**Hand-over note: visit to a feed and fertiliser producer**

They bag and palletize at fourteen sites. Their own crews run and mend the machines, so every stoppage is their own bill. They need a floor-mounted four-axis palletizing robot arm that takes bags and boxes from conveyors, keeps them level and stacks them. With similar firms we expect to sell 300 a year.

What they ask:

- 180 kg at the tool face, gripper included, 3,060 mm from the axis it turns on.
- Conveyors and pallets stand anywhere round the arm. Half a turn with full load at full reach takes 2.5 s at most.
- The tool face works from 0.3 to 2.0 m above the floor, 1.7 m out.
- It returns to a place within 0.5 mm.
- Their grippers fit ISO 9409-1-125-6-M10 and need 24 V, signals and air at 6 bar.
- It stands on existing plinths, 850 mm square. The site trucks lift 1,300 kg.
- The halls are dusty, at 5 to 45 °C: IP54.
- Supply is 400 V three-phase, 12 kW continuous; short peaks are allowed.
- A full-speed overrun onto the end stops may cost cheap parts, but not the arm's structure or drives.
- Two site fitters with a hoist and hand tools change any motor, cable or wear part within a shift.

The arm should cost us about 25,000 dollars to make, without its cabinet.

Our works is a machine builder with a jobbing foundry close by. The boring head ends at 100 mm diameter; larger fitted seats need a second operation.

The designer's answer:

## What 180 kg at 3,060 mm asks

Links of 1,250 and 1,340 mm, 21° short of straight, span 2,547 mm. The shoulder stands 300 ahead of the waist and the tool 215 ahead of the wrist, so the reach is 3,062 mm. Load and wrist (about 35 kg) put 215 × 9.81 × 2.547 = 5.4 kN m on the shoulder; with the arm's own weight it is about 9 kN m.

## Choices of layout

| Question | Option | At the brief's limits | Result |
|---|---|---|---|
| Level tool | Motor at the wrist pivot | Holds 215 × 9.81 × 0.215 = 450 N m all day; a drive like the flange's gives 412 | Loses |
| | Two parallelograms of rods | No drive, only bearings | Chosen |
| Shoulder's weight | Drive alone | 9 kN m against 5.15 rated | Loses |
| | Counterweight | 4.3 kN m at 0.6 m is 730 kg; the truck lifts 1,300 in all | Loses |
| | Nitrogen balancer | About 22 kg; leaves the drive 4.7 kN m at 20 °C | Chosen |
| Elbow drive | Beside the shoulder, with a push rod | Saves 79 kg × 9.81 × 1.25 = 1.0 kN m, but adds a rod and pivots to maintain | Loses |
| | On the elbow | The balancer leaves room for it | Chosen |

## Four drives, three of them with one motor

| Axis | Ratio | Need | Rated / peak, N m | Speed |
|---|---|---|---|---|
| Waist | 142 | Turn about 2,790 kg m², rotor included | 3,920 / 9,800 | 126°/s |
| Shoulder | 184 | Hold 4,700 N m | 5,150 / 12,950 | 98°/s |
| Elbow | 161 | 215 × 9.81 × 1.34 = 2,830 N m, under 3,500 with forearm and rod | 4,410 / 11,025 | 112°/s |
| Flange | 61 | Turn 15 kg m² (180 kg, 0.8 × 0.6 m) | 412 / 1,029 | 295°/s |

Cycloidal reducers carry the links on their own main bearings. Waist, shoulder and elbow share one 5.5 kW motor, so a site keeps one spare. The waist's reducer is hollow for the cables.

The balancer pushes with its 45 mm rod: 1,590 mm² × 14 to 19.6 N/mm² = 22 to 31 kN, and 43 kN fast and hot at 270 bar. At the burst disc's 350 bar the 80/100 barrel sees 35 × (50² + 40²) / (50² − 40²) = 159 MPa, which S355 bears.

## Rods that hold the wrist

The upper rod takes the 450 N m. With the forearm at its highest, 21° above level, rod and forearm lie 114 mm apart, so it carries 4 kN. A rearward crash stops the load at about 41 m/s²; hung 0.48 m below the pivot, it brings 180 × 41 × 0.48 / 0.114 = 31 kN.

A crash at the elbow with the lower arm fully back presses the rear rod with 55 × 0.214 / 0.155 = 76 kN, which tips its bracket forward with 18 kN m about the middle of its screws. Eight M12 screws hold the bracket, with about 58 kN at the worst one, of 82 kN proof; four at its corners would leave it about 77 kN.

All four rod pivots are alike: a stub pin, two preloaded 32008 taper bearings, a seal and a cap. Preload removes the play that would spoil repeatability. Their 54, 62 and 68 mm seats suit the boring head. Reducer pilots are larger, and are milled and then ground.

## A full turn, and the overruns

A fixed waist stop with a damper on each side would take (16 + 2 × 128) / 301 rad, or 52°, out of the turn. Instead the striker pushes a dog along a trough, onto a damper 1° past either end.

Rubber only bounces at these energies, so these stops are steel tubes that fold once and are changed:

| Stop | Takes | Loaded overrun brings |
|---|---|---|
| Waist | 75 kN × 90 mm = 6.75 kJ, and about 2 kJ by the dog's friction | 6.2 kJ, and 0.55 by the rotor |
| Shoulder, front | 160 kN × 25 mm = 4.0 kJ | 3.75 kJ |
| Shoulder, rear | 160 kN × 14 mm = 2.24 kJ | 1.86 kJ |
| Elbow, each way | 55 kN × 22 mm = 1.2 kJ | 215 × 1.34² × 1.95² / 2 = 0.73 kJ by load and wrist, and 0.55 by the rotor |

The elbow's folded end has only a rubber buffer and a post.

The shoulder's damper acts at 230 mm: 36.8 kN m. With the arm's weight and the shoulder's offset, about 44 kN m reach the floor. Eight M20 anchors, 398 mm from the axis, bear that with 28 kN at the worst one.

## Materials and processes at 300 a year

| Pieces | Material | Process, and what it asks |
|---|---|---|
| Base, turret, lower arm, crank, rods, bracket | Ductile iron | Sand cast, milled; 3 mm stock on milled faces, core holes in hollow links |
| Forearm, wrist housing | Aluminium A356 | The same |
| Pins, journal, anvils, dog | 42CrMo4 | Turned or milled, hardened; bearing seats ground |
| Centre gear, pinions | 16MnCr5 | Turned, hobbed, case hardened, ground |
| Caps, tool flange, guard tube, striker, balancer's head, gland and eyes | C45 | Turned or milled |
| Balancer barrel, rod, piston | S355, 42CrMo4, cast iron | Turned; rod chromed |
| Plates and covers | S235; trough cover S355 | Laser cut; harness cover also bent |
| Connector gasket | Foam | Die cut |

The price aim decides for sand castings: wooden patterns are cheap, and a welded turret would need many fitted plates and seams. The forearm is aluminium because about 65 kg more in iron, even if it sat at the elbow, would add 0.8 kN m and lift the shoulder past its rated 5.15.

Each reducer is centred by its pilot and clocked by a dowel in a radial slot. The slot forgives 1 mm of radial error, so links interchange without drilling in place.

Reducers, motors, bearings, seals, dampers, bellows and connectors are bought.

## Cables and air

Ten leads, each with its own socket in the base, rise through a 68 mm guard tube. They are free over 1.4 m, so half a turn twists them 130° a metre. The elbow, flange and tool leads and the air tube follow the arm in one sleeve held by clips. Each socket passes the tube, so one lead can be changed alone.

## Putting it together, and mending it

1. Close the base's floor, anchor it, and fit the waist's dampers, dog, guard tube and reducer.
2. Lower the turret on, then add lower arm, forearm and the bench-built wrist.
3. Add bracket, rods and crank; choose shims and spacer for the preload.
4. Pin in the empty balancer and charge it in place.
5. Add waist motor and harness. Master each axis with a pin or gauge in its reamed holes.

A motor leaves with its pinion after its plugs and four screws. The arm is slung first, since the brake leaves with the motor. For the shoulder's motor the balancer's gas is let off too, since it can lift an empty arm against a slack sling; refilling takes a nitrogen bottle. The encoders' cell is changed from outside.

## Check against the note

- **180 kg at 3,060 mm:** reach met, 3,062 mm; elbow met, under 3.5 of 4.41 kN m. The shoulder isn't shown to hold the load: 4.7 of 5.15 kN m, and about 5.0 in a hall at 5 °C, where the gas pushes less, rest on reckoned weights and an assumed loss in the drive. Both must be measured, and a higher gas charge worked out if they are worse. The shoulder's main bearings see 14.8 of 15 kN m while the waist gives its peak, so that peak must be held lower; the half turn has 0.4 s to spare.
- **Places all round:** met, 360°.
- **Half turn in 2.5 s:** to be tested. 9,800 / 2,790 = 3.5 rad/s² gives 2.1 s; rated torque allows this once in 8 s.
- **Tool face 0.3 to 2.0 m:** met, from the floor up to 2.24 m.
- **0.5 mm:** to be tested.
- **Gripper flange, 24 V, signals, air:** met: six M10 on 125 mm, 2 A, five outputs and five inputs, and an 8 mm tube for 10 bar.
- **Plinth and truck:** met, foot 730 mm square, 1,120 kg. The anchors stand 105 mm from the plinth's edge; whether its concrete holds them there is to be tested.
- **IP54 and 5 to 45 °C:** to be tested.
- **12 kW:** to be tested. The motors total 18.5 kW, so the controller must hold their sum to 12 kW outside short peaks.
- **Overrun:** missed at the elbow and, in a waist crash, at the shoulder's main bearings. Without help from the brake an overrun brings at least 1.28 kJ to a damper for 1.2, and the rubber buffer at the folded end takes far less. Before release the elbow's dampers need a longer stroke at 55 kN, worked out with the forearm's own energy, which may cost some range, and the folded end needs a stronger one in place of its buffer, since 55 kN at 200 mm only equals the drive's peak. In a waist crash 75 × 0.301 = 22.6 kN m, or about 30 with the dog's friction, is three times the drive's peak and takes the shoulder's main bearings far past 15 kN m: before release their maker must allow that once, or the shoulder needs a reducer with stronger ones. The model has none of these changes yet: it still shows the elbow's short dampers, the rubber buffer and the present shoulder reducer. Elsewhere to be tested, with thin margins: the crank's bearings reach 252 of 265 kN, sharp corners of the turret's lugs reach proof stress and must be rounded, and the spent front damper leaves about 0.4 mm at the rear rod. Sand castings vary by more, so the rod needs more room there. Most of the shoulder's 44 kN m also tips the waist's main bearings, whose limit is still to be had from their maker. Lugs, linkage and reducers are inspected after any crash.
- **Repair within a shift:** missed in its tools: the shoulder's motor and the balancer's seals also take a nitrogen bottle, which must be settled with the buyer before release. The time is to be tested.
- **25,000 dollars:** not costed; castings, machining and bought parts are still to be priced. Sand castings, one large motor, like pivots and slotted dowel joints serve it.

The lower arm is heavy beside the balancer's pin and may draw a void there; the first casting is X-rayed.

design.py (build123d, millimetres) builds the pieces and their assembly, and ends with product, the parts list, where each made piece names the folder of its shop programs. Its other words: bodies: what moves as one, the first standing still; joins: how the copies of a body hold; joints: a tree, each at 0 in the pose drawn; stops: copies that meet at the end of a range; loops: pins that close a linkage; couples: gears, screws, belts and cables; followers: pushed along until they touch; cables: drawn only; order: each copy with the way it comes from, and how far; show: about six seconds of the product at work; stands: false if it is held, hung or bolted down; mounted: what a wall, door or bench holds; pushed: stays until it is moved on; slings: cloth or cord fast to two bodies; yearly: how many are made in a year; spec: the ratings, loads, sizes and flows of such a product; drives: what moves each axis; tools: tool points with their payload. Part 1 of 5:

FILE: design.py
"""Four-axis palletizing robot, 180 kg payload, 3.06 m reach, with two levelling parallelograms and a nitrogen balancer.

The arm's pieces are drawn in side view: x and y lie in the arm's plane, and z is the distance from
that plane toward the cable side. Base and turret are drawn upright.
"""

import math
from bisect import bisect
from collections import defaultdict
from functools import cache
from itertools import accumulate
from typing import NamedTuple

from build123d import *


# ---------------------------------------------------------------- axes and links

SHOULDER_AHEAD, SHOULDER_HIGH = 300, 700
LOWER_ARM, FOREARM = 1250, 1340
FLANGE_AHEAD, FLANGE_DOWN = 215, 180
CRANK_REAR, CRANK_REAR_ANGLE = 400, 27.3
CRANK_FRONT, CRANK_FRONT_ANGLE = 410, 143
LOWER_ARM_ANGLE, FOREARM_ANGLE, BASE_ANGLE = 83.1, 201.2, -20
LEVER = (4, 168)  # the balancer's pin, on the lower arm
TAIL = (292, 524)  # the balancer's pin, on the turret

STOCK = 3  # on machined faces of castings
DRAFT = 1.5
LEAD = 0.8  # lead-in chamfers
TIGHT, SLIP, RUN = 0.01, 0.03, 0.05  # on diameter: a bearing's journal, a pilot, a running fit
UP, DOWN, NEAR, FAR = (0, 0, 1), (0, 0, -1), (0, -1, 0), (0, 1, 0)
FOOTED = (Align.CENTER, Align.CENTER, Align.MIN)
PITCH = {3: 0.5, 4: 0.7, 5: 0.8, 6: 1, 8: 1.25, 10: 1.5, 12: 1.75, 16: 2, 20: 2.5}
TAP_DRILL = {3: 2.5, 4: 3.3, 5: 4.2, 6: 5, 8: 6.8, 10: 8.5, 12: 10.2, 16: 14, 20: 17.5}
CLEARANCE = {3: 3.4, 4: 4.5, 5: 5.5, 6: 6.6, 8: 9, 10: 11, 12: 13.5, 16: 17.5, 20: 22}
COUNTERBORE = {6: 11, 8: 14, 10: 18, 12: 20, 16: 26, 20: 33}
BONDED_SEAL = {6: (6.7, 11, 1), 8: (8.7, 14, 1), 10: (10.7, 16, 1.5)}  # under the pinions' screws, which carry no torque, and the balancer's fittings
SEALED_HOLE = {6: (6.4, 11.5), 8: (8.4, 14.5)}  # hole and counterbore for it
CONICAL_WASHER = {8: (8.4, 13, 1.4), 12: (12.6, 18, 2.2), 16: (16.9, 24, 2.8)}  # hardened, under the screws of the reducers' carriers
DOWELS = {10: 30, 6: 20, 20: 50}  # diameter and length; half of it is pressed in
DOWEL_NAMES = {10: "Dowel", 6: "Small dowel", 20: "Large dowel"}
SLOT_TRAVEL = 2  # by which the slot for a reducer's dowel is longer than wide
ZERO_HOLE = 10  # reamed, in both links of each axis: a pin, or a gauge with two pins, enters both at the axis's mastering angle
SCREW_HEAD = {3: (5.5, 2.5), 4: (7, 3), 5: (8.5, 4), 6: (10, 5), 8: (13, 6), 10: (16, 8), 12: (18, 10), 16: (24, 14), 20: (30, 17)}  # ISO 4762: head, key
TOOLING_HOLE = 6.8  # holds a casting on the machine's table


def polar(radius, angle, centre=(0, 0)):
    return (centre[0] + radius * math.cos(math.radians(angle)), centre[1] + radius * math.sin(math.radians(angle)))


def circle_of(radius, count, first=0, centre=(0, 0)):
    return [polar(radius, first + 360 * k / count, centre) for k in range(count)]


def groups_of(rows, first, centre=(0, 0)):
    """Three like groups of holes, as between the cranks of a cycloidal reducer. rows: (radius, count, step)."""
    return [polar(r, first + 120 * g + step * (k - (n - 1) / 2), centre) for g in range(3) for r, n, step in rows for k in range(n)]


def turned(point, angle, origin=(0, 0)):
    return polar(point[1], angle + 90, polar(point[0], angle, origin))


SHOULDER = (-SHOULDER_AHEAD, SHOULDER_HIGH)
ELBOW = polar(LOWER_ARM, LOWER_ARM_ANGLE, SHOULDER)
WRIST = polar(FOREARM, FOREARM_ANGLE, ELBOW)
TOOL = (WRIST[0] - FLANGE_AHEAD, WRIST[1] - FLANGE_DOWN)
ROD_FOOT = polar(CRANK_REAR, CRANK_REAR_ANGLE, SHOULDER)
ROD_TOP = polar(CRANK_REAR, CRANK_REAR_ANGLE, ELBOW)
ROD_BACK = polar(CRANK_FRONT, CRANK_FRONT_ANGLE, ELBOW)
ROD_FRONT = polar(CRANK_FRONT, CRANK_FRONT_ANGLE, WRIST)
LEVER_PIN = turned(LEVER, LOWER_ARM_ANGLE, SHOULDER)
BALANCER_LENGTH = math.dist(LEVER_PIN, TAIL)
BALANCER_ANGLE = math.degrees(math.atan2(TAIL[1] - LEVER_PIN[1], TAIL[0] - LEVER_PIN[0]))

# ---------------------------------------------------------------- bought drives


class Motor(NamedTuple):
    square: float
    pilot: float
    screw: int
    screw_circle: float
    flange: float
    stator: float  # lengths behind the flange's face: to the stator's end, the brake's end, the cap's end
    brake: float
    cap: float
    cap_width: float
    shaft: float
    shaft_length: float
    key: tuple  # DIN 6885: width, height, length, depth in the shaft
    end_screw: int
    plug: float


BIG_MOTOR = Motor(180, 114.3, 12, 200, 20, 170, 262, 312, 100, 35, 79, (10, 8, 50, 5), 8, 40)
WRIST_MOTOR = Motor(130, 110, 8, 145, 12, 120, 186, 224, 88, 22, 50, (6, 6, 32, 3.5), 6, 23)
ENCODER_PLUG = 17


class Reducer(NamedTuple):
    """Heights run from the carrier's plain end to the end where its crank gears lie."""
    length: float
    carrier: float
    body: float
    flange: float
    body_span: tuple
    flange_span: tuple
    case_screw: int
    case_circle: float
    case_count: int
    carrier_screw: int
    carrier_rows: tuple
    module: float
    sun_teeth: int
    crank_teeth: int
    gear_width: float
    pins: int
    hollow: float
    case_side: int  # the side of its flange that is screwed down: 1 toward the gears; the carrier is screwed down at the other end
    cord: float  # of the O-rings on its pilots
    dowel: int  # clocks the case, and another the carrier
    carrier_dowel: tuple  # radius and azimuth

    @property
    def crank_radius(self):
        return self.module * (self.sun_teeth + self.crank_teeth) / 2

    def case_holes(self, centre=(0, 0)):
        return circle_of(self.case_circle / 2, self.case_count, 180 / self.case_count, centre)

    @property
    def case_dowel(self):
        return self.case_circle / 2, 0

    def dowel_in_carrier(self, first=0, centre=(0, 0)):
        return polar(self.carrier_dowel[0], first + self.carrier_dowel[1], centre)


WAIST_RV = Reducer(140, 345, 390, 456, (5, 128), (75, 110), 12, 424, 24, 16, ((150, 4, 10),), 2, 57, 35, 18, 58, 116, -1, 3, 10, (150, 180))
SHOULDER_RV = Reducer(150, 305, 340, 395, (12, 155), (112, 142), 12, 368, 24, 16, ((130, 5, 14),), 1.5, 17, 68, 16, 46, 56, 1, 3, 10, (130, 60))
ELBOW_RV = Reducer(130, 255, 278, 322, (8, 118), (52, 82), 10, 301, 24, 12, ((108, 5, 14), (82, 2, 17)), 1.5, 17, 68, 16, 40, 56, -1, 3, 10, (62, 0))
WRIST_RV = Reducer(70, 112, 132, 163, (4, 62), (20, 40), 6, 149, 16, 8, ((48.5, 4, 19),), 1.25, 20, 30, 10, 40, 38, -1, 2, 6, (32, 0))

# Distances from the arm's plane toward the cable side
ARM_FACE = 132  # the lower arm's machined far side
SHOULDER_FOOT, ELBOW_FOOT = ARM_FACE - SHOULDER_RV.flange_span[1], 10  # the reducers' plain ends
MOTOR_WALL = 35
SHOULDER_MOTOR_FACE, MOTOR_FACE = SHOULDER_FOOT - MOTOR_WALL, ELBOW_FOOT - MOTOR_WALL
BALANCER_PLANE = 230

BALANCER_PIN, BALANCER_GAP, LEVER_PIN_LENGTH, TAIL_PIN_LENGTH = 50, 50.3, 130, 136  # the balancer's two forks
FORK_PAD, FORK_CAST_GAP = 70, 56  # the gap is milled between two pads that stand on the cast cheeks

# Crash dampers: steel tubes that fold at an even force, which is above the drive's peak. They are changed after a crash, and reducer and linkage inspected
WAIST_DAMPER, ELBOW_DAMPER, DAMPER_STUD = (45, 128, 90, 75), (45, 36, 22, 55), 14  # diameter, length, stroke, kN
FRONT_DAMPER, REAR_DAMPER = (56, 55, 25, 160), (56, 40, 14, 160)  # the shoulder's

# ---------------------------------------------------------------- rod pivots: four alike

PIN_HEAD, PIN_HEAD_DEPTH, PIN_CIRCLE = 54, 22, 38
PIN_SEAL = (45, 62, 8)  # shaft, bore, width
PIN_BEARING = (40, 68, 19)  # 32008
PIN_SPACER = 10
PIN_NUT = (35, 52, 8)  # KM7, M35x1.5
HOLDER = 45  # thickness of an eye that holds a pin
PIVOT_GAP = 3
HOUSING, HOUSING_SHOULDER = 69, 10  # length of an eye that holds bearings, and of its seal's bore
EYE, EYE_HOLE = 102, 50
CAP, CAP_THICK, CAP_CIRCLE, CAP_SPIGOT = 100, 10, 84, 10
SHIM, PIN_SHIM = 1, (55, 68)  # DIN 988, under each cap: its thickness is chosen to set the preload
CRANK_FACE = 230  # the inner face of the crank's eyes
ROD_EYE = (CRANK_FACE - PIVOT_GAP - HOUSING, CRANK_FACE - PIVOT_GAP)
EAR = (115, 115 + HOUSING)  # the wrist's bearing eye


# ---------------------------------------------------------------- ways of modelling


def outline(corners):
    """A face inside corners (x, y) or (x, y, radius)."""
    points = [Vector(c[0], c[1]) for c in corners]
    arcs = []
    for k, (corner, here) in enumerate(zip(corners, points)):
        back, on = (points[k - 1] - here).normalized(), (points[(k + 1) % len(points)] - here).normalized()
        radius, half = corner[2] if len(corner) > 2 else 0, math.radians(back.get_angle(on)) / 2
        reach = radius / math.tan(half)
        arcs.append((here + back * reach, here + (back + on).normalized() * (radius / math.sin(half) - radius), here + on * reach) if radius else (here, None, here))
    with BuildSketch() as sketch:
        with BuildLine():
            for (start, middle, end), following in zip(arcs, arcs[1:] + arcs[:1]):
                if middle:
                    ThreePointArc(start, middle, end)
                Line(end, following[0])
        make_face()
    face = sketch.face()
    return face if face.normal_at().Z > 0 else -face


def oblong(centre, length, width, radius, angle=0):
    return outline([(*turned((x * length / 2, y * width / 2), angle, centre), radius) for x, y in ((1, 1), (-1, 1), (-1, -1), (1, -1))])


def slab(face, low, high, parting=None, edge=0, draft=DRAFT):
    """A cast plate, widest at its parting (its underside, if none is given), with the edges of its ends rounded."""
    parting = low if parting is None else parting
    halves = []
    for end in sorted({low, high} - {parting}):
        way = Vector(0, 0, end - parting)
        half = Solid.extrude(Pos(0, 0, parting) * face, way)
        if draft:
            half = half.draft([f for f in half.faces() if f.bounding_box().size.Z > 0.1], Plane((0, 0, parting), z_dir=way), draft)
        halves.append(half.fillet(edge, half.edges().filter_by_position(Axis.Z, end - 0.01, end + 0.01)) if edge else half)
    return halves[0].fuse(*halves[1:]) if halves[1:] else halves[0]


def sunk(face, level, depth, side, edge=3, draft=12):
    """A cast pocket under the face at level, which looks toward side."""
    top, floor = level + side, level - side * depth
    return slab(face, min(top, floor), max(top, floor), top, edge, draft)


def round_body(section, centre=(0, 0)):
    """A section of corners (radius, height) turned about z."""
    with BuildPart() as part:
        revolve(Plane.XZ * outline(section), axis=Axis.Z)
    return Pos(*centre) * part.part


def boss(centre, diameter, low, high, parting=None, edge=0, draft=DRAFT):
    parting, r = low if parting is None else parting, diameter / 2
    rim = [(r - abs(z - parting) * math.tan(math.radians(draft)), z, edge * (z != parting)) for z in sorted({low, parting, high})]
    return round_body([(0, low), *rim, (0, high)], centre)


def ring(inner, outer, low, high):
    return [(inner / 2, low), (outer / 2, low), (outer / 2, high), (inner / 2, high)]


def between(rows, x):
    """The row at x, on curves that pass through the given rows and never overshoot them."""
    steps = [b[0] - a[0] for a, b in zip(rows, rows[1:])]
    rates = [[(v - u) / h for u, v in zip(a, b)] for a, b, h in zip(rows, rows[1:], steps)]
    slopes = [rates[0], *([2 * p * q / (p + q) if p * q > 0 else 0 for p, q in zip(a, b)] for a, b in zip(rates, rates[1:])), rates[-1]]
    k = min(max(bisect([r[0] for r in rows], x) - 1, 0), len(steps) - 1)
    t, h = (x - rows[k][0]) / steps[k], steps[k]
    return [(1 + 2 * t) * (1 - t) ** 2 * a + t * (1 - t) ** 2 * h * p + t * t * (3 - 2 * t) * b + t * t * (t - 1) * h * q for a, b, p, q in zip(rows[k], rows[k + 1], slopes[k], slopes[k + 1])]


def lofted(rows, section, start, end, count=21):
    """A smooth body along x. section(row) gives the corners (y, z, blend) across it."""
    wires = []
    for k in range(count):
        x = start + (end - start) * k / (count - 1)
        corners = section(*between(rows, x)[1:])
        points = [Vector(x, y, z) for y, z, _ in corners]
        cuts = [[here + (other - here).normalized() * c[2] for other in (points[i - 1], points[(i + 1) % len(points)])] for i, (c, here) in enumerate(zip(corners, points))]
        edges = []
        for i, (before, after) in enumerate(cuts):
            if corners[i][2]:
                edges.append(Edge.make_bezier(before, points[i], after))
            edges.append(Edge.make_line(after, cuts[(i + 1) % len(cuts)][0]))
        wires.append(Wire(edges))
    return Solid.make_loft(wires)


def on(z, points):
    return [(x, y, z) for x, y in points]


def beside(distance, points):
    """Points of the side view, on a piece that is drawn upright."""
    return [(x, -distance, z) for x, z in points]


class Flat(NamedTuple):
    """A milled face: round (size is its diameter) or oblong. What stands above it, up to rise, is cut away."""
    name: str
    spots: list
    way: tuple
    size: object
    inner: float = 0
    rise: float = STOCK + 1
    corner: float = 10

    def tool(self):
        if isinstance(self.size, tuple):
            return Solid.extrude(oblong((0, 0), *self.size, self.corner), (0, 0, self.rise))
        return round_body(ring(self.inner, self.size, 0, self.rise))


class Bore(NamedTuple):
    """A milled or bored round with a flat floor. rough: the hole that is there before; fit: it is finished to H7."""
    name: str
    spots: list
    way: tuple
    d: float
    depth: float
    rough: float = 0
    fit: bool = False
    lead: float = 0

    def tool(self):
        r = self.d / 2
        mouth = [(r, -self.lead), (r + self.lead, 0), (r + self.lead, 0.5)] if self.lead else [(r, 0.5)]
        return round_body([(0, -self.depth), (r, -self.depth), *mouth, (0, 0.5)])


class Undercut(NamedTuple):
    """A round that a disc cutter opens inside a bore, to a width between two flanks. spots: midway between them."""
    name: str
    spots: list
    way: tuple
    d: float
    width: float
    bore: float

    def tool(self):
        return round_body(ring(0, self.d, -self.width / 2, self.width / 2))


class Slot(NamedTuple):
    """A milled slot for a reducer's dowel. It points at the centre of the pilot, so that the pilot centres and the dowel only clocks."""
    name: str
    spots: list
    way: tuple
    dowel: int
    centre: tuple = (0, 0, 0)

    @property
    def width(self):
        return self.dowel + RUN

    @property
    def depth(self):
        return DOWELS[self.dowel] / 2 + 1

    def tool(self):
        toward = (facing(self.spots[0], self.way).inverse() * Pos(*self.centre)).position
        with BuildSketch() as slot:
            SlotCenterToCenter(SLOT_TRAVEL, self.width, rotation=math.degrees(math.atan2(toward.Y, toward.X)))
        return Pos(0, 0, -self.depth) * Solid.extrude(slot.face(), (0, 0, self.depth + 0.5))


class Holes(NamedTuple):
    """Drilled holes, with a thread, a counterbore (diameter, depth), a countersink or a reamed size. over: rough metal above the mouth."""
    name: str
    spots: list
    way: tuple
    d: float
    depth: float
    thread: float = 0
    thread_depth: float = 0
    pitch: float = 0
    head: tuple = ()
    sink: float = 0
    ream: bool = False
    over: float = 0.5
    pointed: bool = False

    def tool(self):
        r = self.d / 2
        mouth = [(r, self.over)]
        if self.thread:
            mouth = [(r, -self.thread_depth)] * (self.thread_depth < self.depth) + [(self.thread / 2, -self.thread_depth), (self.thread / 2, self.over)]
        if self.head:
            mouth = mouth[:-1] + [(mouth[-1][0], -self.head[1]), (self.head[0] / 2, -self.head[1]), (self.head[0] / 2, self.over)]
        if self.sink:
            mouth = [(r, r - self.sink / 2), (self.sink / 2 + self.over, self.over)]
        point = 0.6 * r * (self.d > 26 or self.pointed)
        return round_body([(0, -self.depth - point), (r, -self.depth), *mouth, (0, self.over)])

    def threads(self):
        return [{"male": False, "d": self.thread, "pitch": self.pitch, "from": list(p), "to": list(Vector(p) - Vector(self.way).normalized() * self.thread_depth)} for p in self.spots if self.thread]


def tapped(name, spots, way, size, depth, through=False, pitch=0, **more):
    pitch, drill = pitch or PITCH[size], size - pitch if pitch else TAP_DRILL[size]
    return Holes(name, spots, way, drill, depth if through else depth + math.ceil(3 * pitch), size, depth, pitch, **more)


def cleared(name, spots, way, size, depth, head_depth=0, **more):
    return Holes(name, spots, way, CLEARANCE[size], depth, head=(COUNTERBORE[size], head_depth) if head_depth else (), **more)


def reamed(name, spots, way, d, depth, **more):
    return Holes(name, spots, way, d, depth, ream=True, **more)


def dowelled(name, spots, way, d):
    return reamed(name, spots, way, d, DOWELS[d] / 2 + 3)


def grease_port(name, spot, way, depth, **more):
    return tapped(name, [spot], way, 10, 12, pitch=1, **more)._replace(depth=depth)


def facing(spot, way):
    """A place whose z points along way."""
    return Location(Plane(spot, x_dir=(1, 0, 0), z_dir=way) if way[0] == 0 else Plane(spot, z_dir=way))


def machine(cuts):
    """Cuts the faces and seats, then the holes, out of the part being built."""
    for kinds in ((Flat,), (Bore,), (Undercut, Slot), (Holes,)):
        tools = [facing(spot, cut.way) * tool for cut in cuts if isinstance(cut, kinds) for tool in [cut.tool()] for spot in cut.spots]
        if tools:
            add(tools, mode=Mode.SUBTRACT)


def threads_of(cuts):
    return [thread for cut in cuts if isinstance(cut, Holes) for thread in cut.threads()]


def bearing_eye(name, centre, mouth, side, cored=EYE_HOLE):
    """The bores of a rod pivot, from the cap's side: side is 1 if that is the cable side."""
    way, seat = (0, 0, side), HOUSING - HOUSING_SHOULDER
    return [
        Flat(f"{name}, cap face", on(mouth, [centre]), way, EYE + 4),
        Flat(f"{name}, seal face", on(mouth - side * HOUSING, [centre]), (0, 0, -side), EYE + 4),
        Bore(f"{name}, seal bore", on(mouth - side * HOUSING, [centre]), (0, 0, -side), PIN_SEAL[1], HOUSING_SHOULDER + 0.5, rough=cored, fit=True, lead=LEAD),
        Bore(f"{name}, bearing seat", on(mouth, [centre]), way, PIN_BEARING[1], seat, rough=cored, fit=True, lead=LEAD),
        tapped(f"{name}, cap screws", on(mouth, circle_of(CAP_CIRCLE / 2, 6, 30, centre)), way, 6, 15),
    ]


def pin_eye(name, centre, face, side, thick=HOLDER):
    """The seat of a rod pivot's pin, which stands out toward side."""
    back, way = face - side * thick, (0, 0, -side)
    return [
        Flat(f"{name}, inner face", on(face, [centre]), (0, 0, side), EYE + 4),
        Flat(f"{name}, outer face", on(back, [centre]), way, EYE + 4),
        Bore(f"{name}, pin seat", on(face, [centre]), (0, 0, side), PIN_HEAD, PIN_HEAD_DEPTH, fit=True, lead=LEAD),
        cleared(f"{name}, pin screws", on(back, circle_of(PIN_CIRCLE / 2, 6, 30, centre)), way, 8, thick - PIN_HEAD_DEPTH + 1, thick - HOLDER + 8.5),
        Holes(f"{name}, push-out hole", on(back, [centre]), way, TOOLING_HOLE, thick - PIN_HEAD_DEPTH + 1),
    ]


def pin_bore(name, spot, way, bored, drilled, over):
    """The seat of a balancer's pin, and how deep it is bored and drilled: both cheeks are bored in one pass."""
    drill = BALANCER_PIN - 0.5
    return [Holes(f"{name}, drilled", [spot], way, drill, drilled, over=over), Bore(name, [spot], way, BALANCER_PIN, bored, rough=drill, fit=True, lead=LEAD)]


def fork_gap(spot, way):
    return Undercut("fork gap", [spot], way, FORK_PAD + 3, BALANCER_GAP, BALANCER_PIN)


def damper_seat(spot, azimuth, draft):
    """A crash damper's thread, square to a cast face that looks toward azimuth."""
    level_part, rise = polar(1, draft)
    return tapped("damper stud", [spot], (*polar(level_part, azimuth), rise), 10, DAMPER_STUD + 3)


def cast_hole(centre, diameter, low, high, parting):
    """A hole that the sand leaves, narrowest at the parting."""
    return boss(centre, diameter, low, high, parting, draft=-2)


def motor_seat(name, motor, centre, way, seal, wall, angle=0):
    """Pilot, screw holes and seal bore for a motor. centre: a point of its flange's face."""
    here = facing(centre, way)
    screws = [tuple((here * Pos(*p)).position) for p in circle_of(motor.screw_circle / 2, 4, 45 + angle)]
    cuts = [Bore(f"{name} motor pilot", [centre], way, motor.pilot, 5, rough=40, fit=True, lead=LEAD), tapped(f"{name} motor screws", screws, way, motor.screw, max(16, 1.5 * motor.screw + 1))]
    if seal:
        floor = tuple(Vector(centre) - Vector(way) * 5)
        cuts += [Bore(f"{name} pinion's way", [floor], way, seal[0] + 6, wall - 4, rough=30), Bore(f"{name} input seal", [floor], way, seal[1], 13, rough=seal[0] + 6, fit=True, lead=LEAD)]
    return cuts


# ---------------------------------------------------------------- base

FOOT, FOOT_CORNER, FOOT_TOP, FOOT_RELIEF, FOOT_GAP = 730, 62, 42, 12, 376
ANCHORS = [(sx * a, sy * b) for a, b in ((320, 237), (237, 320)) for sx in (1, -1) for sy in (1, -1)]
ANCHOR_SEAT = 44
BASE_TOP, BASE_FLOOR = 265, 184
BELL = [(0, 30), (305, 30), (303, 72, 12), (240, 166, 30), (233, BASE_TOP + STOCK), (0, BASE_TOP + STOCK)]
BELL_SWELL = [(0, 32), (307, 32), (306, 80, 14), (237, 186), (0, 186)]  # the half away from the box stands a little proud
BELL_CREASE = [(-75, 25), (30, 190), (400, 190), (400, 25)]
BELL_INSIDE = [(0, -10), (288, -10), (285, 66, 10), (224, 155, 12), (200, 164, 20), (0, 164)]
BASE_CUP = [(0, BASE_FLOOR), (189, BASE_FLOOR, 3), (192, BASE_TOP + 10), (0, BASE_TOP + 10)]
BOX_FACE, BOX_WIDTH, BOX_TOP, BOX_MOUTH = -356, 196, 152, (152, 92)
BOX_MIDDLE, BOX_CORNER = 82, 12
EARTH_PAD, EARTH_PAD_SIZE = (-330, 64, 48), 24  # a rib in the corner of the box
LID_SCREWS = [(y, BOX_MIDDLE + z) for y in (-86, 86) for z in (-56, 56)]
TUBE_BORE, TUBE_OUTSIDE, TUBE_FLANGE, TUBE_CIRCLE, TUBE_SPIGOT = 68, 80, 124, 104, 78  # the waist's guard tube
BASE_PLUG = (0, -234, 228)
BASE_TOOLING = [(-338, 150), (0, -338), (338, 0)]
LIFTING_EYES, FLOOR_PINS = circle_of(434, 4, 45), circle_of(362, 2, 45)  # M20 eye bolts carry the robot, and two 20 pins in the floor locate it
FLOOR_PLATE, FLOOR_PLATE_THICK, FLOOR_PLATE_SEAT = 620, 2, FOOT_RELIEF + STOCK  # shuts the bell from below, on liquid gasket
FLOOR_SCREWS = circle_of(299, 8, 22.5)
BATTERY_THREAD, BATTERY_HIGH = (24, 1.5), 95  # in the box's far wall
BATTERY_PORT = (-322, BOX_WIDTH / 2 + 4 - (BATTERY_HIGH - FOOT_RELIEF) * math.tan(math.radians(DRAFT)), BATTERY_HIGH)

# The waist's stop lies on the far side: the striker slides a dog along a greased trough, onto one of two crash dampers, 1 degree past each end of a full turn.
# A damper takes 6.75 kJ in 17 degrees more, at 23 kN m (30 with the dog's friction); the loaded arm at full reach and full speed brings 6.2 kJ
TROUGH_AT, TROUGH_UNDER, TROUGH_FLOOR, TROUGH_TOP, TROUGH_END = (0, 301), 160, 180, 244, 16
DOG_LENGTH, DOG_WIDTH, DOG_WEB, DOG_TRAVEL, DOG_PLAY = 90, 70, 16, 58, 0.5
TROUGH_ROOM = (DOG_WEB + 2 * (DOG_TRAVEL + WAIST_DAMPER[1]), DOG_WIDTH + 2 * DOG_PLAY)
TROUGH_COVER, TROUGH_COVER_THICK = (TROUGH_ROOM[0] + 2 * TROUGH_END, 128), 15
TROUGH_SCREWS = [(x, y) for x in range(-160, 161, 40) for y in (-48, 48)]
TROUGH_HALF = [(90, 198), (136, TROUGH_AT[1] - TROUGH_COVER[1] / 2 - 2, 20), (TROUGH_COVER[0] / 2 + 2, TROUGH_AT[1] - TROUGH_COVER[1] / 2 - 2, 8), (TROUGH_COVER[0] / 2 + 2, TROUGH_AT[1] + TROUGH_COVER[1] / 2 + 2, 8)]
TROUGH_CORE, TROUGH_CORE_SPAN = (219, 70, 40, 18), (140, 210)  # radius, from, through, width
DAMPER_HIGH = (TROUGH_FLOOR + TROUGH_TOP) / 2
ELBOW_BUFFER_SIZE, BUFFER_STUD = (40, 50), 16
BASE_ZERO = (0, TROUGH_HALF[-1][1], 176)

BASE_CUTS = [
    Flat("foot pads", on(0, [(x, y) for x in (-278, 278) for y in (-278, 278)]), DOWN, (190, 190)),
    Flat("reducer face", on(BASE_TOP, [(0, 0)]), UP, 476, 374),
    Bore("reducer pilot", on(BASE_TOP, [(0, 0)]), UP, WAIST_RV.body, WAIST_RV.flange_span[0] - WAIST_RV.body_span[0] + 2, rough=378, fit=True, lead=LEAD),
    Flat("guard tube face", on(BASE_FLOOR, [(0, 0)]), UP, TUBE_FLANGE + 8),
    Bore("guard tube pilot", on(BASE_FLOOR, [(0, 0)]), UP, TUBE_SPIGOT, 21, rough=64, fit=True, lead=LEAD),
    Flat("anchor seats", on(ANCHOR_SEAT, ANCHORS), UP, 52),
    Bore("anchor holes for M20", on(0, ANCHORS), DOWN, 22, ANCHOR_SEAT + 0.5),
    tapped("reducer screws", on(BASE_TOP, WAIST_RV.case_holes()), UP, WAIST_RV.case_screw, 24),
    Slot("case dowel slot", on(BASE_TOP, [WAIST_RV.case_dowel]), UP, WAIST_RV.dowel),
    Flat("floor plate seat", on(FLOOR_PLATE_SEAT, [(0, 0)]), DOWN, FLOOR_PLATE + 4, 560, rise=FLOOR_PLATE_SEAT + STOCK + 1),
    tapped("floor plate screws", on(FLOOR_PLATE_SEAT, FLOOR_SCREWS), DOWN, 6, 12),
    reamed("floor pin holes", on(0, FLOOR_PINS), DOWN, 20, 25),
    tapped("lifting eyes", on(FOOT_TOP, LIFTING_EYES), UP, 20, FOOT_TOP + 1, through=True),
    Flat("trough cover face", on(TROUGH_TOP, [TROUGH_AT]), UP, (TROUGH_COVER[0] + 24, TROUGH_COVER[1] + 2)),
    Flat("trough", on(TROUGH_FLOOR, [TROUGH_AT]), UP, TROUGH_ROOM, rise=TROUGH_TOP - TROUGH_FLOOR + 1),
    tapped("trough cover screws", on(TROUGH_TOP, [turned(spot, 0, TROUGH_AT) for spot in TROUGH_SCREWS]), UP, 12, 24),
    *[tapped("damper studs", [(side * TROUGH_HALF[-1][0], TROUGH_AT[1], DAMPER_HIGH)], (side, 0, 0), 10, TROUGH_END + 3, through=True) for side in (1, -1)],
    reamed("zero hole", [BASE_ZERO], FAR, ZERO_HOLE, 15, over=2),
    tapped("battery port", [BATTERY_PORT], (0, *polar(1, DRAFT)), BATTERY_THREAD[0], 26, through=True, pitch=BATTERY_THREAD[1]),
    tapped("guard tube screws", on(BASE_FLOOR, circle_of(TUBE_CIRCLE / 2, 4, 45)), UP, 6, 11),
    tapped("lid screws", [(BOX_FACE, y, z) for y, z in LID_SCREWS], (-1, 0, 0), 6, 14),
    tapped("earth screw", [EARTH_PAD], (-1, 0, 0), 6, 12),
    grease_port("grease port", BASE_PLUG, NEAR, 46, over=4),
    Holes("tooling holes", on(FOOT_TOP, BASE_TOOLING), UP, TOOLING_HOLE, FOOT_TOP - FOOT_RELIEF + 1),
]


@cache
def base_outside():
    with BuildPart() as part:
        add(slab(oblong((0, 0), FOOT, FOOT, FOOT_CORNER), -STOCK, FOOT_TOP, FOOT_RELIEF))
        fillet(part.edges().group_by(Axis.Z)[-1], 5)
        for size in ((FOOT + 40, FOOT_GAP), (FOOT_GAP, FOOT + 40)):
            add(slab(oblong((0, 0), *size, 5), -10, FOOT_RELIEF, draft=5), mode=Mode.SUBTRACT)
        add(round_body(BELL))
        add(round_body(BELL_SWELL) & Plane.XZ * Solid.extrude(Pos(0, 0, -400) * outline(BELL_CREASE), (0, 0, 800)))
        add(slab(oblong((BOX_FACE + 70, 0), 160, BOX_WIDTH + 8, 6), FOOT_RELIEF, BOX_TOP, edge=4))
        add([boss(spot, 48, FOOT_TOP - 4, ANCHOR_SEAT + STOCK, draft=8) for spot in ANCHORS])
        add(slab(outline(TROUGH_HALF + other_end(TROUGH_HALF, 0)), TROUGH_UNDER, TROUGH_TOP + STOCK, draft=1))
        add(sunk(oblong(TROUGH_AT, *[size - 2 * STOCK for size in TROUGH_ROOM], 12), TROUGH_TOP + STOCK, TROUGH_TOP - TROUGH_FLOOR, 1, draft=DRAFT), mode=Mode.SUBTRACT)
        with Locations((BOX_FACE, 0, 0)):
            Box(40, BOX_WIDTH + 30, 400, align=(Align.MAX, Align.CENTER, Align.CENTER), mode=Mode.SUBTRACT)
        add([round_body(BELL_INSIDE), round_body(BASE_CUP)], mode=Mode.SUBTRACT)
        add(boss((0, 0), TUBE_FLANGE + 6, BASE_FLOOR - 2, BASE_FLOOR + STOCK, draft=10))
        add(cast_hole((0, 0), 64, 150, 200, 150), mode=Mode.SUBTRACT)
    return part.part


def earth_rib(less=0):
    """Across the box, as its plate sees it."""
    return oblong((-EARTH_PAD[1] - EARTH_PAD_SIZE / 2, EARTH_PAD[2] - BOX_MIDDLE - EARTH_PAD_SIZE / 2), *[2 * (EARTH_PAD_SIZE - less)] * 2, 6)


def across_box(x):
    return Plane((x, 0, BOX_MIDDLE), x_dir=(0, -1, 0), z_dir=(-1, 0, 0))


@cache
def base_room():
    """The connector box's inside, open into the bell."""
    with BuildPart() as part:
        with BuildSketch(across_box(BOX_FACE - 40)):
            RectangleRounded(*BOX_MOUTH, BOX_CORNER)
        extrude(amount=-210)
        extrude(across_box(EARTH_PAD[0]) * earth_rib(), amount=-200, mode=Mode.SUBTRACT)
    return part.part


@cache
def trough_room():
    """Cores out the wall between neck and trough from the bell."""
    radius, start, through, width = TROUGH_CORE
    with BuildSketch() as slot:
        SlotArc(CenterArc((0, 0), radius, start, through, mode=Mode.PRIVATE), width)
    return slab(slot.face(), *TROUGH_CORE_SPAN, edge=6, draft=0)


@cache
def make_base():
    with BuildPart() as part:
        add(base_outside())
        add([base_room(), trough_room()], mode=Mode.SUBTRACT)
        machine(BASE_CUTS)
    return part.part


# ---------------------------------------------------------------- turret

WAIST_RV_FOOT = BASE_TOP - WAIST_RV.flange_span[0]
CARRIER_FACE = WAIST_RV_FOOT + WAIST_RV.length
SKIRT_RIM, DECK_UNDER, DECK_TOP = 304, 402, 428
SKIRT = [(0, SKIRT_RIM - STOCK), (292, SKIRT_RIM - STOCK), (302, 314, 8), (299, 331, 10), (266, 358, 22), (272, DECK_UNDER + 8), (0, DECK_UNDER + 8)]
SKIRT_INSIDE = [(0, 290), (250, 290), (249, 340, 10), (245, DECK_UNDER + 4, 10), (166, DECK_UNDER + 4, 8), (166, 356, 8), (188, 342, 4), (188, CARRIER_FACE - 8 - STOCK),
                (169, CARRIER_FACE - 8 - STOCK), (168, CARRIER_FACE - STOCK), (134, CARRIER_FACE - STOCK), (134, DECK_UNDER + 4, 8), (76, DECK_UNDER + 4, 6), (74, 385 - STOCK), (0, 385 - STOCK)]  # a ring for the carrier round the gear chamber
CHAMBER_ROOF = 385
DECK = [(246, -318, 20), (-170, -318, 130), (-385, -70, 40), (-385, 70, 40), (-150, 290, 200), (190, 280, 150), (292, 60, 150), (280, -150, 60)]
PINION_AZIMUTH, WAIST_MODULE, WAIST_PINION_TEETH, WAIST_WHEEL_TEETH = 65, 2, 30, 120
WAIST_MOTOR_AT = polar(WAIST_MODULE * (WAIST_PINION_TEETH + WAIST_WHEEL_TEETH) / 2, PINION_AZIMUTH)
TOWER_TOP = 566
WAIST_SCREWS = groups_of(WAIST_RV.carrier_rows, PINION_AZIMUTH + 60)
WAIST_BEARING, WAIST_SEAL = (100, 125, 13), (80, 100, 10)
PINION_BEARING, PINION_BEARING_TOP = (50, 80, 16), 446  # 6010, which takes the teeth's force off the motor's shaft
DECK_PLUG = polar(105, 340)  # lets the old grease out
UPRIGHT_HEAD, UPRIGHT_CRADLE = 180, SHOULDER_RV.body + 12
UPRIGHT = [(-372, 410), (-402, 490, 100), (-456, 622), (-330, 760), (-140, 700), (-124, 560, 200), (-112, DECK_TOP - 1, 28), (-76, DECK_TOP - 1), (-76, 410)]
UPRIGHT_HOLLOW, UPRIGHT_WALL = [(-346, 440, 14), (-394, 570, 14), (-300, 560), (-166, 620, 8), (-150, 440, 14)], 24  # the upright is a closed box
UPRIGHT_CORE_HOLES, UPRIGHT_FILLET = [(-280, 467), (-215, 469)], 16  # in its far wall
DECK_RIBS, NOSE_RIBS = [0, 28, 100, 128, 235, 280, 320], [160, 180, 200]  # tie the skirt to the carrier's ring
UPRIGHT_BUTTRESS = [(-384, 412), (-412, 490, 100), (-450, 580, 8), (-425, 600), (-200, 640), (-150, 775), (-60, 775, 10), (-56, 660, 100), (-96, 550, 200), (-105, DECK_TOP - 1.5, 22), (-74, DECK_TOP - 1.5), (-74, 412)]
UPRIGHT_WEB, WEB_THICK = [(-470, 650), (-448, 578, 30), (-400, 510), (-116, 560), (-92, 760, 60), (-120, 808, 60), (-205, 848), (-300, 700)], 22  # joins the buttress's ends to the head
UPRIGHT_PANEL, PANEL_FLOOR = [(-338, 444, 16), (-385, 545, 12), (-385, 620, 12), (-140, 620, 12), (-138, 444, 16)], 30
UPRIGHT_SIDES = (-62, SHOULDER_FOOT + 8, 60)  # far side, round the reducer, buttress
ANVIL, ANVIL_PLANE, LUG_SPAN = (40, 25), 70, (24, 98)  # each anvil's underside is ground at assembly, to set the gap to its damper
FRONT_ANVIL, FRONT_ANVIL_ANGLE = (-489, 565), 117
FRONT_LUG = [(*polar(26, FRONT_ANVIL_ANGLE + 90, FRONT_ANVIL), 4), (-498, 527, 8), (-430, 505), (-400, 520), polar(-34, FRONT_ANVIL_ANGLE + 90, FRONT_ANVIL)]
REAR_ANVIL, REAR_ANVIL_ANGLE, ANVIL_ROOM = (-83, 771), 112, 46  # it stands partly in a notch of the buttress
LUG_GUSSETS = [  # lead a crash's force from the front lug's far side and from both ends of the buttress into the upright's head; each is two outlines at their depths
    {-30: [(-448, 584, 4), (-412, 502, 4), (-404, 498), (-396, 520), (-440, 590)], LUG_SPAN[0]: FRONT_LUG},
    {-12: [(-466, 642), (-447, 580), (-420, 585), (-445, 650)], 34: [(-447, 579), (-445, 575), (-422, 590), (-427, 595)]},
    {-12: [(-170, 770), (-96, 770), (-124, 800), (-185, 830)], 34: [(-148, 768), (-92, 768), (-92, 773), (-148, 773)]},
]
SHOULDER_ZERO = (226, 85, 60)  # radius and azimuth of the hole on the lower arm, and the shoulder's angle at which it lines up
SIDE_WALL = [(-175, 394), (-149, 431, 60), (-74, 527, 300), (35, 610, 260), (160, 644, 200), (256, 646), (256, 418), (240, 402, 8), (206, 387, 30), (-72, 392)]
SIDE_WALL_SPAN = (290, 320)
SIDE_WALL_FLUTE = ((130, 526), 170, 9)
TAIL_SHAPE = [(236, 416), (268, 420, 8), (281, 436, 8), (281, 462, 8), (348, 520, 14), (348, 552, 14), (276, 615, 8), (276, 644, 6), (236, 644)]
TAIL_SPAN, KEEPER_EDGE, KEEPER_THICK = (156, 306), 250, 10
KEEPER_SCREWS = [(264, 442), (263, 620)]
PEDESTAL, PEDESTAL_SIZE, PEDESTAL_TOP = (160, 119), (186, 106), 640
BRACKET_SCREWS = [(x, z) for x in (88, 124, 192, 226) for z in (80, 158)]  # a crash at the elbow pulls hardest on the pair farthest from the eye
BRACKET_DOWELS = [(162, 80), (162, 158)]
HARNESS_HOLE, HARNESS_HOLE_SIZE = (52, 460), 54
SLEEVE, CLIP_HIGH, CLIP_SCREW = 45, 25, 31  # the harness, its height in a clip, and the clip's screw beside it
TURRET_CLAMP = (-30, 450)
COVER_SCREWS = [(112, 440), (112, 480)]
WALL_HOLES = [(138, 590), (180, 590)]
STRIKER_SCREWS = [(x, y) for x in (-261, -282) for y in (-23, 23)]
STRIKER_DOWEL = (-275, 0)  # hardened: it takes the blow, 100 kN at most, and leaves each screw 35
TURRET_EYES = circle_of(258, 3, 350)  # M16 eye bolts lower it level onto the carrier
GEAR_FLOAT = 0.6  # of the centre gear's upper bearing in its seat
TURRET_TOOLING = [(-30, -218), (-165, 142), (212, 52)]
SHOULDER_SCREWS = groups_of(SHOULDER_RV.carrier_rows, 90, SHOULDER)

TURRET_CUTS = [
    Flat("skirt rim", on(SKIRT_RIM, [(0, 0)]), DOWN, 608, 490),
    Flat("carrier ring", on(CARRIER_FACE - 8, [(0, 0)]), DOWN, 384, 320),
    Bore("carrier pilot", on(CARRIER_FACE - 8, [(0, 0)]), DOWN, WAIST_RV.carrier, 8, rough=250, fit=True, lead=LEAD),
    Flat("gear chamber roof", on(CHAMBER_ROOF, [(0, 0)]), DOWN, 152, 60),
    Bore("guard tube's way", on(CHAMBER_ROOF, [(0, 0)]), DOWN, TUBE_OUTSIDE + 4, 52, rough=70),
    Bore("guard tube seal", on(CHAMBER_ROOF, [(0, 0)]), DOWN, WAIST_SEAL[1], 28, rough=TUBE_OUTSIDE + 4, fit=True),
    Bore("centre gear bearing", on(CHAMBER_ROOF, [(0, 0)]), DOWN, WAIST_BEARING[1], WAIST_BEARING[2] + GEAR_FLOAT, rough=WAIST_SEAL[1], fit=True, lead=LEAD),
    Bore("room for the inner ring", on(CHAMBER_ROOF + WAIST_BEARING[2] + GEAR_FLOAT, [(0, 0)]), DOWN, 116, 2, rough=WAIST_SEAL[1]),
    tapped("striker screws", on(SKIRT_RIM, STRIKER_SCREWS), DOWN, 12, 25),
    dowelled("striker dowel", on(SKIRT_RIM, [STRIKER_DOWEL]), DOWN, 20),
    Slot("carrier dowel slot", on(CARRIER_FACE, [WAIST_RV.dowel_in_carrier(PINION_AZIMUTH + 60)]), DOWN, WAIST_RV.dowel),
    reamed("waist zero hole", [(300, 0, 321)], (1, 0, 0), ZERO_HOLE, 15, over=2),
    tapped("lifting eyes", on(DECK_TOP, TURRET_EYES), UP, 16, 30),
    Flat("waist motor face", on(TOWER_TOP, [WAIST_MOTOR_AT]), UP, 244, 80),
    *[c._replace(rough=90) if isinstance(c, Bore) else c for c in motor_seat("waist", BIG_MOTOR, (*WAIST_MOTOR_AT, TOWER_TOP), UP, None, 0, PINION_AZIMUTH)],
    Holes("pinion bearing, drilled", on(PINION_BEARING_TOP + 2, [WAIST_MOTOR_AT]), UP, PINION_BEARING[1] - 0.5, PINION_BEARING[2] + 6, sink=PINION_BEARING[1] + 2 * LEAD),
    Bore("pinion bearing", on(PINION_BEARING_TOP + 2, [WAIST_MOTOR_AT]), UP, PINION_BEARING[1], PINION_BEARING[2] + 5, rough=PINION_BEARING[1] - 0.5, fit=True),
    Holes("carrier screws", on(DECK_TOP, WAIST_SCREWS), UP, CLEARANCE[16], DECK_TOP - CARRIER_FACE + 1, head=(CONICAL_WASHER[16][1] + 1, 3), over=6),
    grease_port("grease port", (*DECK_PLUG, DECK_TOP), UP, DECK_TOP - DECK_UNDER),
    Flat("bracket face", on(PEDESTAL_TOP, [(PEDESTAL[0], -PEDESTAL[1])]), UP, (PEDESTAL_SIZE[0] + 4, PEDESTAL_SIZE[1] + 4)),
    tapped("bracket screws", [(x, -z, PEDESTAL_TOP) for x, z in BRACKET_SCREWS], UP, 12, 24),
    dowelled("bracket dowels", [(x, -z, PEDESTAL_TOP) for x, z in BRACKET_DOWELS], UP, 10),
    Flat("shoulder reducer ring", beside(UPRIGHT_SIDES[1], [SHOULDER]), NEAR, UPRIGHT_CRADLE - 4, 30),
    Bore("shoulder carrier pilot", beside(UPRIGHT_SIDES[1], [SHOULDER]), NEAR, SHOULDER_RV.carrier, 8, rough=30, fit=True, lead=LEAD),
    Slot("shoulder carrier dowel slot", beside(SHOULDER_FOOT, [SHOULDER_RV.dowel_in_carrier(90, SHOULDER)]), NEAR, SHOULDER_RV.dowel, *beside(0, [SHOULDER])),
    reamed("shoulder zero hole", beside(LUG_SPAN[1], [polar(SHOULDER_ZERO[0], LOWER_ARM_ANGLE + sum(SHOULDER_ZERO[1:]), SHOULDER)]), NEAR, ZERO_HOLE, LUG_SPAN[1] - LUG_SPAN[0] + 1),
    Flat("keeper face", beside(TAIL_SPAN[1], [(KEEPER_EDGE + 54, 532)]), NEAR, (108, 256), rise=SIDE_WALL_SPAN[1] - TAIL_SPAN[1] + 1),
    tapped("keeper screws", beside(TAIL_SPAN[1], KEEPER_SCREWS), NEAR, 8, 18),
    *pin_bore("tail pin", *beside(TAIL_SPAN[1], [TAIL]), NEAR, TAIL_PIN_LENGTH + 2, TAIL_SPAN[1] - TAIL_SPAN[0] + 1, over=3),
    fork_gap(*beside(BALANCER_PLANE, [TAIL]), NEAR),
    tapped("harness clip screw", beside(SIDE_WALL_SPAN[1], [(TURRET_CLAMP[0], TURRET_CLAMP[1] + CLIP_SCREW)]), NEAR, 6, 16),
    tapped("harness cover screws", beside(SIDE_WALL_SPAN[1], COVER_SCREWS), NEAR, 6, 16),
    Bore("harness hole", beside(SIDE_WALL_SPAN[1], [HARNESS_HOLE]), NEAR, HARNESS_HOLE_SIZE, 31, lead=2),
    Holes("side wall holes", beside(SIDE_WALL_SPAN[1], WALL_HOLES), NEAR, 9, 31),

    Flat("shoulder motor face", beside(SHOULDER_MOTOR_FACE, [SHOULDER]), FAR, 290, 30),
    *motor_seat("shoulder", BIG_MOTOR, beside(SHOULDER_MOTOR_FACE, [SHOULDER])[0], FAR, (50, 72), MOTOR_WALL),
    cleared("shoulder carrier screws", beside(SHOULDER_MOTOR_FACE, SHOULDER_SCREWS), FAR, 16, MOTOR_WALL + 1, 19.5),
    tapped("anvil screw", beside(ANVIL_PLANE, [FRONT_ANVIL]), *beside(0, [polar(1, FRONT_ANVIL_ANGLE)]), 8, 20),
    tapped("anvil screw", beside(ANVIL_PLANE, [REAR_ANVIL]), *beside(0, [polar(1, REAR_ANVIL_ANGLE)]), 8, 20),
    Holes("tooling holes in the deck", on(DECK_TOP, TURRET_TOOLING), UP, TOOLING_HOLE, DECK_TOP - DECK_UNDER + 1),
    Holes("tooling holes in the upright", beside(UPRIGHT_SIDES[2], [(-325, 466), (-170, 466), (-92, 700)]), NEAR, TOOLING_HOLE, UPRIGHT_SIDES[2] - UPRIGHT_SIDES[0] + 1),
]


@cache
def turret_upright():
    far, seat, near = UPRIGHT_SIDES
    with BuildPart() as part:
        add(slab(outline(UPRIGHT), far, seat - 2, draft=0))
        add(boss(SHOULDER, 2 * UPRIGHT_HEAD, far - 2, seat + STOCK, seat - 6, edge=2))
        add(slab(outline(UPRIGHT_BUTTRESS), seat - 4, near, draft=0))
        add(slab(oblong(polar(15, REAR_ANVIL_ANGLE, REAR_ANVIL), 30, ANVIL_ROOM, 2, REAR_ANVIL_ANGLE), ANVIL_PLANE - ANVIL_ROOM / 2, near + 1, draft=0), mode=Mode.SUBTRACT)
        add(slab(outline(UPRIGHT_WEB), seat - 3 - WEB_THICK, seat - 3, draft=0))
        add([slab(lug, *LUG_SPAN, draft=0) for lug in (outline(FRONT_LUG), oblong(polar(-27, REAR_ANVIL_ANGLE, REAR_ANVIL), 54, 48, 5, REAR_ANVIL_ANGLE))])
        add([Solid.make_loft([Pos(0, 0, z) * outline(corners).outer_wire() for z, corners in gusset.items()], ruled=True) for gusset in LUG_GUSSETS])
        for face, side in ((far, -1), (near, 1)):  # fillets to the deck
            toe, top = face + side * (UPRIGHT_FILLET + 6), DECK_TOP + UPRIGHT_FILLET + 6
            corners = [(420, face - side * 4), (420, toe), (DECK_TOP - 1, toe), (DECK_TOP - 1, face - side * 0.5, UPRIGHT_FILLET), (top, face - side * 0.5), (top, face - side * 4)]
            extrude(Plane.YZ.offset(-345) * outline(corners), amount=228, dir=(1, 0, 0))
        add(boss(SHOULDER, UPRIGHT_CRADLE, seat + STOCK - 1, near + 5, draft=-3), mode=Mode.SUBTRACT)
        add(slab(outline(UPRIGHT_PANEL), PANEL_FLOOR, near + 5, near + 5, edge=6, draft=8), mode=Mode.SUBTRACT)
        add(boss(SHOULDER, 300, far - 5, SHOULDER_MOTOR_FACE - STOCK, far - 5, draft=8), mode=Mode.SUBTRACT)
        add(cast_hole(SHOULDER, 36, far - 5, near, SHOULDER_FOOT), mode=Mode.SUBTRACT)
    return Plane.XZ * part.part


@cache
def turret_tail():
    with BuildPart() as part:
        add(slab(outline(SIDE_WALL), *SIDE_WALL_SPAN, edge=4))
        add(sunk(oblong(*SIDE_WALL_FLUTE, 4), SIDE_WALL_SPAN[1], 1.5, 1, edge=0, draft=30), mode=Mode.SUBTRACT)
        add(slab(outline(TAIL_SHAPE), TAIL_SPAN[0], TAIL_SPAN[1] + 2, draft=0))
        with Locations((TAIL[0], TAIL[1] + 4, BALANCER_PLANE)):
            Box(140, 128, FORK_CAST_GAP, mode=Mode.SUBTRACT)
        add([boss(TAIL, FORK_PAD, *sorted(BALANCER_PLANE + side * z for z in (BALANCER_GAP / 2 - STOCK, FORK_CAST_GAP / 2 + 2)), draft=0) for side in (1, -1)])
        with Locations((222, TAIL[1] + 6, BALANCER_PLANE)):
            Box(54, 136, 96, mode=Mode.SUBTRACT)
    return Plane.XZ * part.part


@cache
def turret_outside():
    with BuildPart() as part:
        add(round_body(SKIRT))
        add(slab(outline(DECK), DECK_UNDER, DECK_TOP, DECK_UNDER + 8, edge=4))
        for y in (-48, 48):  # gussets under the deck's nose
            add(Plane.XZ * slab(outline([(-255, 318), (-306, 318, 6), (-376, DECK_UNDER + 5), (-255, DECK_UNDER + 5)]), y - 9, y + 9, y))
        add(slab(oblong(WAIST_MOTOR_AT, 184, 184, 22, PINION_AZIMUTH), DECK_TOP - 6, TOWER_TOP + STOCK, draft=1))
        add(slab(oblong((PEDESTAL[0], -PEDESTAL[1]), PEDESTAL_SIZE[0] + 8, PEDESTAL_SIZE[1] + 8, 14), DECK_TOP - 6, PEDESTAL_TOP + STOCK, draft=1))
        add(boss((0, 0), 108, DECK_TOP - 2, DECK_TOP + 8, edge=3, draft=10))
        add([turret_upright(), turret_tail()])
        add([round_body(SKIRT_INSIDE), cast_hole((0, 0), 70, 370, 445, DECK_UNDER + 8)], mode=Mode.SUBTRACT)
        add(boss(WAIST_MOTOR_AT, 104, 334, DECK_UNDER + 8, DECK_UNDER + 8, edge=8) - boss((0, 0), 262, 320, 420, draft=0))
        add([slab(oblong(polar(208, azimuth), 96, 32 if azimuth in NOSE_RIBS else 22, 3, azimuth), CARRIER_FACE + 2, DECK_UNDER + 7, DECK_UNDER + 7) for azimuth in DECK_RIBS + NOSE_RIBS])
    return part.part


@cache
def turret_rooms():
    """The pinion's way through the motor tower, the window that lightens the pedestal, and the upright's hollow."""
    tower = round_body([(0, 346), (38, 346, 6), (38, PINION_BEARING_TOP + 2), (70, PINION_BEARING_TOP + 2, 12), (70, 525, 10), (46, 545, 8), (46, TOWER_TOP + 45), (0, TOWER_TOP + 45)], WAIST_MOTOR_AT)
    window = Plane.XZ * slab(oblong((PEDESTAL[0], 520), 132, 168, 20), 20, 158, draft=0)
    low, high = UPRIGHT_SIDES[0] + UPRIGHT_WALL, PANEL_FLOOR - UPRIGHT_WALL
    hollow = slab(outline(UPRIGHT_HOLLOW), low, high, (low + high) / 2, edge=8, draft=0) - boss(SHOULDER, UPRIGHT_CRADLE + 2 * UPRIGHT_WALL, low - 1, high + 1, draft=0)
    return [tower, window, Plane.XZ * (hollow + [boss(spot, 38, UPRIGHT_SIDES[0] - 20, low + 9, draft=0) for spot in UPRIGHT_CORE_HOLES])]


@cache
def make_turret():
    with BuildPart() as part:
        add(turret_outside())
        add(turret_rooms(), mode=Mode.SUBTRACT)
        machine(TURRET_CUTS)
    return part.part


# ---------------------------------------------------------------- lower arm

ARM_PARTING, ARM_BACK, ARM_WALL = 150, 138, 11
# along it, rear edge, front edge, cable side, width and drop of the front facet
ARM_ROWS = [(-70, -96, 236, 320, 34, 12), (5, -112, 250, 320, 34, 12), (80, -120, 228, 320, 40, 14), (150, -106, 213, 310, 55, 22), (250, -93, 206, 294, 72, 30), (420, -88, 189, 286, 76, 32),
            (630, -86, 176, 284, 72, 32), (835, -89, 168, 282, 66, 30), (980, -97, 164, 280, 60, 28), (1060, -111, 160, 278, 56, 26), (1180, -148, 157, 276, 52, 24), (1250, -155, 155, 276, 52, 24)]
CHEEK_END = [(-120, 300), (40, 300), (22, 262), (-42, 222, 50), (-60, 144, 110), (-40, 39, 200), (15, -84, 40), (95, -128), (95, -200), (-120, -200)]
DISC, DISC_FACE = 420, 172
FORK = [(-300, 233), (45, 233, 25), (55, 207), (64, 207), (76, 150, 60), (184, -140), (-300, -140)]
FORK_SPAN, LEVER_BOSS = (DISC_FACE, 288), 84
CHEEK_WINDOW = [(0, 84, 8), (52, 94, 30), (92, 130, 12), (113, 116, 14), (110, -44, 14), (51, -19, 40), (1, 44, 8)]
NOSE_SLOT = (62, 225, 56, 24)  # along, across, length, width
LEVER_FLANGE, LEVER_FACE, LEVER_RECESS, LEVER_CIRCLE = 96, 310, 11, 80
HEAD, HEAD_FACE, HEAD_RECESS, HEAD_FLOOR = 302, 200, 270, 185
HEAD_STEP = [(1100, 260), (1100, 0, 40), (990, -98, 30), (955, -200), (1500, -200), (1500, 260)]
ARM_PLUG, ARM_PLUG_SIZE, ARM_PLUG_FACE = (590, 48), 76, 284
ARM_CORE_HOLE = (900, 30)  # on the far side
ARM_HOLES, ARM_TOOLING = [(764, -1), (725, -31)], [(330, 44), (990, 100)]
ARM_CLAMPS = [(226, 42, 180, 301), (922, 46, 0, 285)]  # along, across, the way the clamp's end points, face
CLAMP_PLATE, CLAMP_FOOT, CLAMP_AT = (140, 78, 8), (-52, 24), 44
STOP_POST, STOP_SPIGOT = (60, 62), (50, 8)  # diameter and length of each
ARM_STOP = polar(200, 173, (LOWER_ARM, 0))  # met 3 degrees past the elbow's folded end
JOURNAL_SPIGOT, JOURNAL_FLANGE, JOURNAL_FOOT, JOURNAL_CIRCLE = (60, 10), 120, 16, 96
ELBOW_GROUPS = 0
ELBOW_ZERO, ELBOW_ZERO_ANGLE = 182, 125  # from the elbow's axis; the holes line up with the forearm at this angle to the lower arm's line
ELBOW_SCREWS = groups_of(ELBOW_RV.carrier_rows, ELBOW_GROUPS, (LOWER_ARM, 0))
DISC_PLUGS, HEAD_PLUG = [(-138, -12), (20, -137)], (LOWER_ARM - 104, 0)  # each gear chamber has one port for new grease and one for the old

# A block cast on the far side carries the shoulder's two crash dampers. Each meets an anvil on the turret just past its end of the range, and is spent before
# the rear rod, its bracket or the balancer touch. A slow touch doesn't fold them
SHOULDER_RANGE, SHOULDER_OVERRUN = (-33, 92), 0.5
BLOCK_SPAN, BLOCK_WIDTH, BLOCK_INSIDE, BLOCK_CROWN, BLOCK_TOE = (ANVIL_PLANE - 31, ARM_BACK + 2), 66, 410, (282, 10, 200), 12
BLOCK_BACKING, BLOCK_BACKING_FACE = [(170, 150, 20), (300, 120, 60), (300, -120, 5), (170, -120, 5)], DISC_FACE - 4  # thickens the wall under the block
EYE_RELIEF, EYE_RELIEF_SIZE, EYE_RELIEF_TOP = (380, -170), 200, 250  # in the rear wall: room for the rear rod's lower eye while the rear damper folds


def damper_foot(anvil, angle, damper, shoulder):
    """The place on the lower arm, and the azimuth, of a damper that lies flat on its anvil at this angle of the shoulder."""
    (x, z), turn = polar(ANVIL[1] + damper[1], angle, anvil), LOWER_ARM_ANGLE + shoulder
    return turned((x - SHOULDER[0], z - SHOULDER[1]), -turn), angle + 180 - turn


DAMPER_FEET = [damper_foot(FRONT_ANVIL, FRONT_ANVIL_ANGLE, FRONT_DAMPER, SHOULDER_RANGE[1] + SHOULDER_OVERRUN), damper_foot(REAR_ANVIL, REAR_ANVIL_ANGLE, REAR_DAMPER, SHOULDER_RANGE[0] - SHOULDER_OVERRUN)]


def block_outline(more=0):
    """At its root, and so much wider all round."""
    flare = (BLOCK_SPAN[1] - ANVIL_PLANE) * math.tan(math.radians(DRAFT))
    ends = [(*turned((flare + more, side * (BLOCK_WIDTH / 2 + more)), azimuth, spot), 5 + more) for spot, azimuth in DAMPER_FEET for side in (-1, 1)]
    return outline([*ends, (BLOCK_CROWN[0] + more, *BLOCK_CROWN[1:])])


def clamp_foot(x, y, angle):
    return [turned((CLAMP_FOOT[0], s * CLAMP_FOOT[1]), angle, (x, y)) for s in (1, -1)]


ARM_CUTS = [
    Flat("shoulder reducer face", on(ARM_FACE, [(0, 0)]), DOWN, 406, 320),
    Bore("shoulder reducer pilot", on(ARM_FACE, [(0, 0)]), DOWN, SHOULDER_RV.body, 16, rough=326, fit=True, lead=LEAD),
    tapped("shoulder reducer screws", on(ARM_FACE, SHOULDER_RV.case_holes()), DOWN, SHOULDER_RV.case_screw, 23),
    Slot("case dowel slot", on(ARM_FACE, [SHOULDER_RV.case_dowel]), DOWN, SHOULDER_RV.dowel),
    Slot("carrier dowel slot", on(ARM_FACE + 8, [ELBOW_RV.dowel_in_carrier(ELBOW_GROUPS, (LOWER_ARM, 0))]), DOWN, ELBOW_RV.dowel, (LOWER_ARM, 0, 0)),
    reamed("zero holes", on(ARM_BACK, [polar(*SHOULDER_ZERO[:2]), polar(ELBOW_ZERO, ELBOW_ZERO_ANGLE + 90, (LOWER_ARM, 0))]), DOWN, ZERO_HOLE, 15),
    tapped("lifting eye", [(LOWER_ARM + HEAD / 2 - 0.5, 0, 162)], (1, 0, 0), 16, 24, over=2),
    Flat("elbow reducer ring", on(ARM_FACE, [(LOWER_ARM, 0)]), DOWN, 280, 242),
    Bore("elbow carrier pilot", on(ARM_FACE, [(LOWER_ARM, 0)]), DOWN, ELBOW_RV.carrier, 8, rough=0, fit=True, lead=LEAD),
    Bore("room for the elbow pinion's screw", on(ARM_FACE + 8, [(LOWER_ARM, 0)]), DOWN, 36, 12),
    Bore("room for the shoulder pinion's screw", on(ARM_PARTING - 1, [(0, 0)]), DOWN, 36, 4),
    Flat("stop post face", on(ARM_FACE, [ARM_STOP]), DOWN, 74),
    Bore("stop post seat", on(ARM_FACE, [ARM_STOP]), DOWN, STOP_SPIGOT[0], STOP_SPIGOT[1] + 1, fit=True, lead=LEAD),
    tapped("stop post screw", on(ARM_FACE + STOP_SPIGOT[1] + 1, [ARM_STOP]), DOWN, 16, 22),
    Flat("block's top", on(BLOCK_SPAN[0], [(236, BLOCK_CROWN[1])]), DOWN, (90, 184)),
    *[damper_seat((*spot, ANVIL_PLANE), azimuth, -DRAFT) for spot, azimuth in DAMPER_FEET],
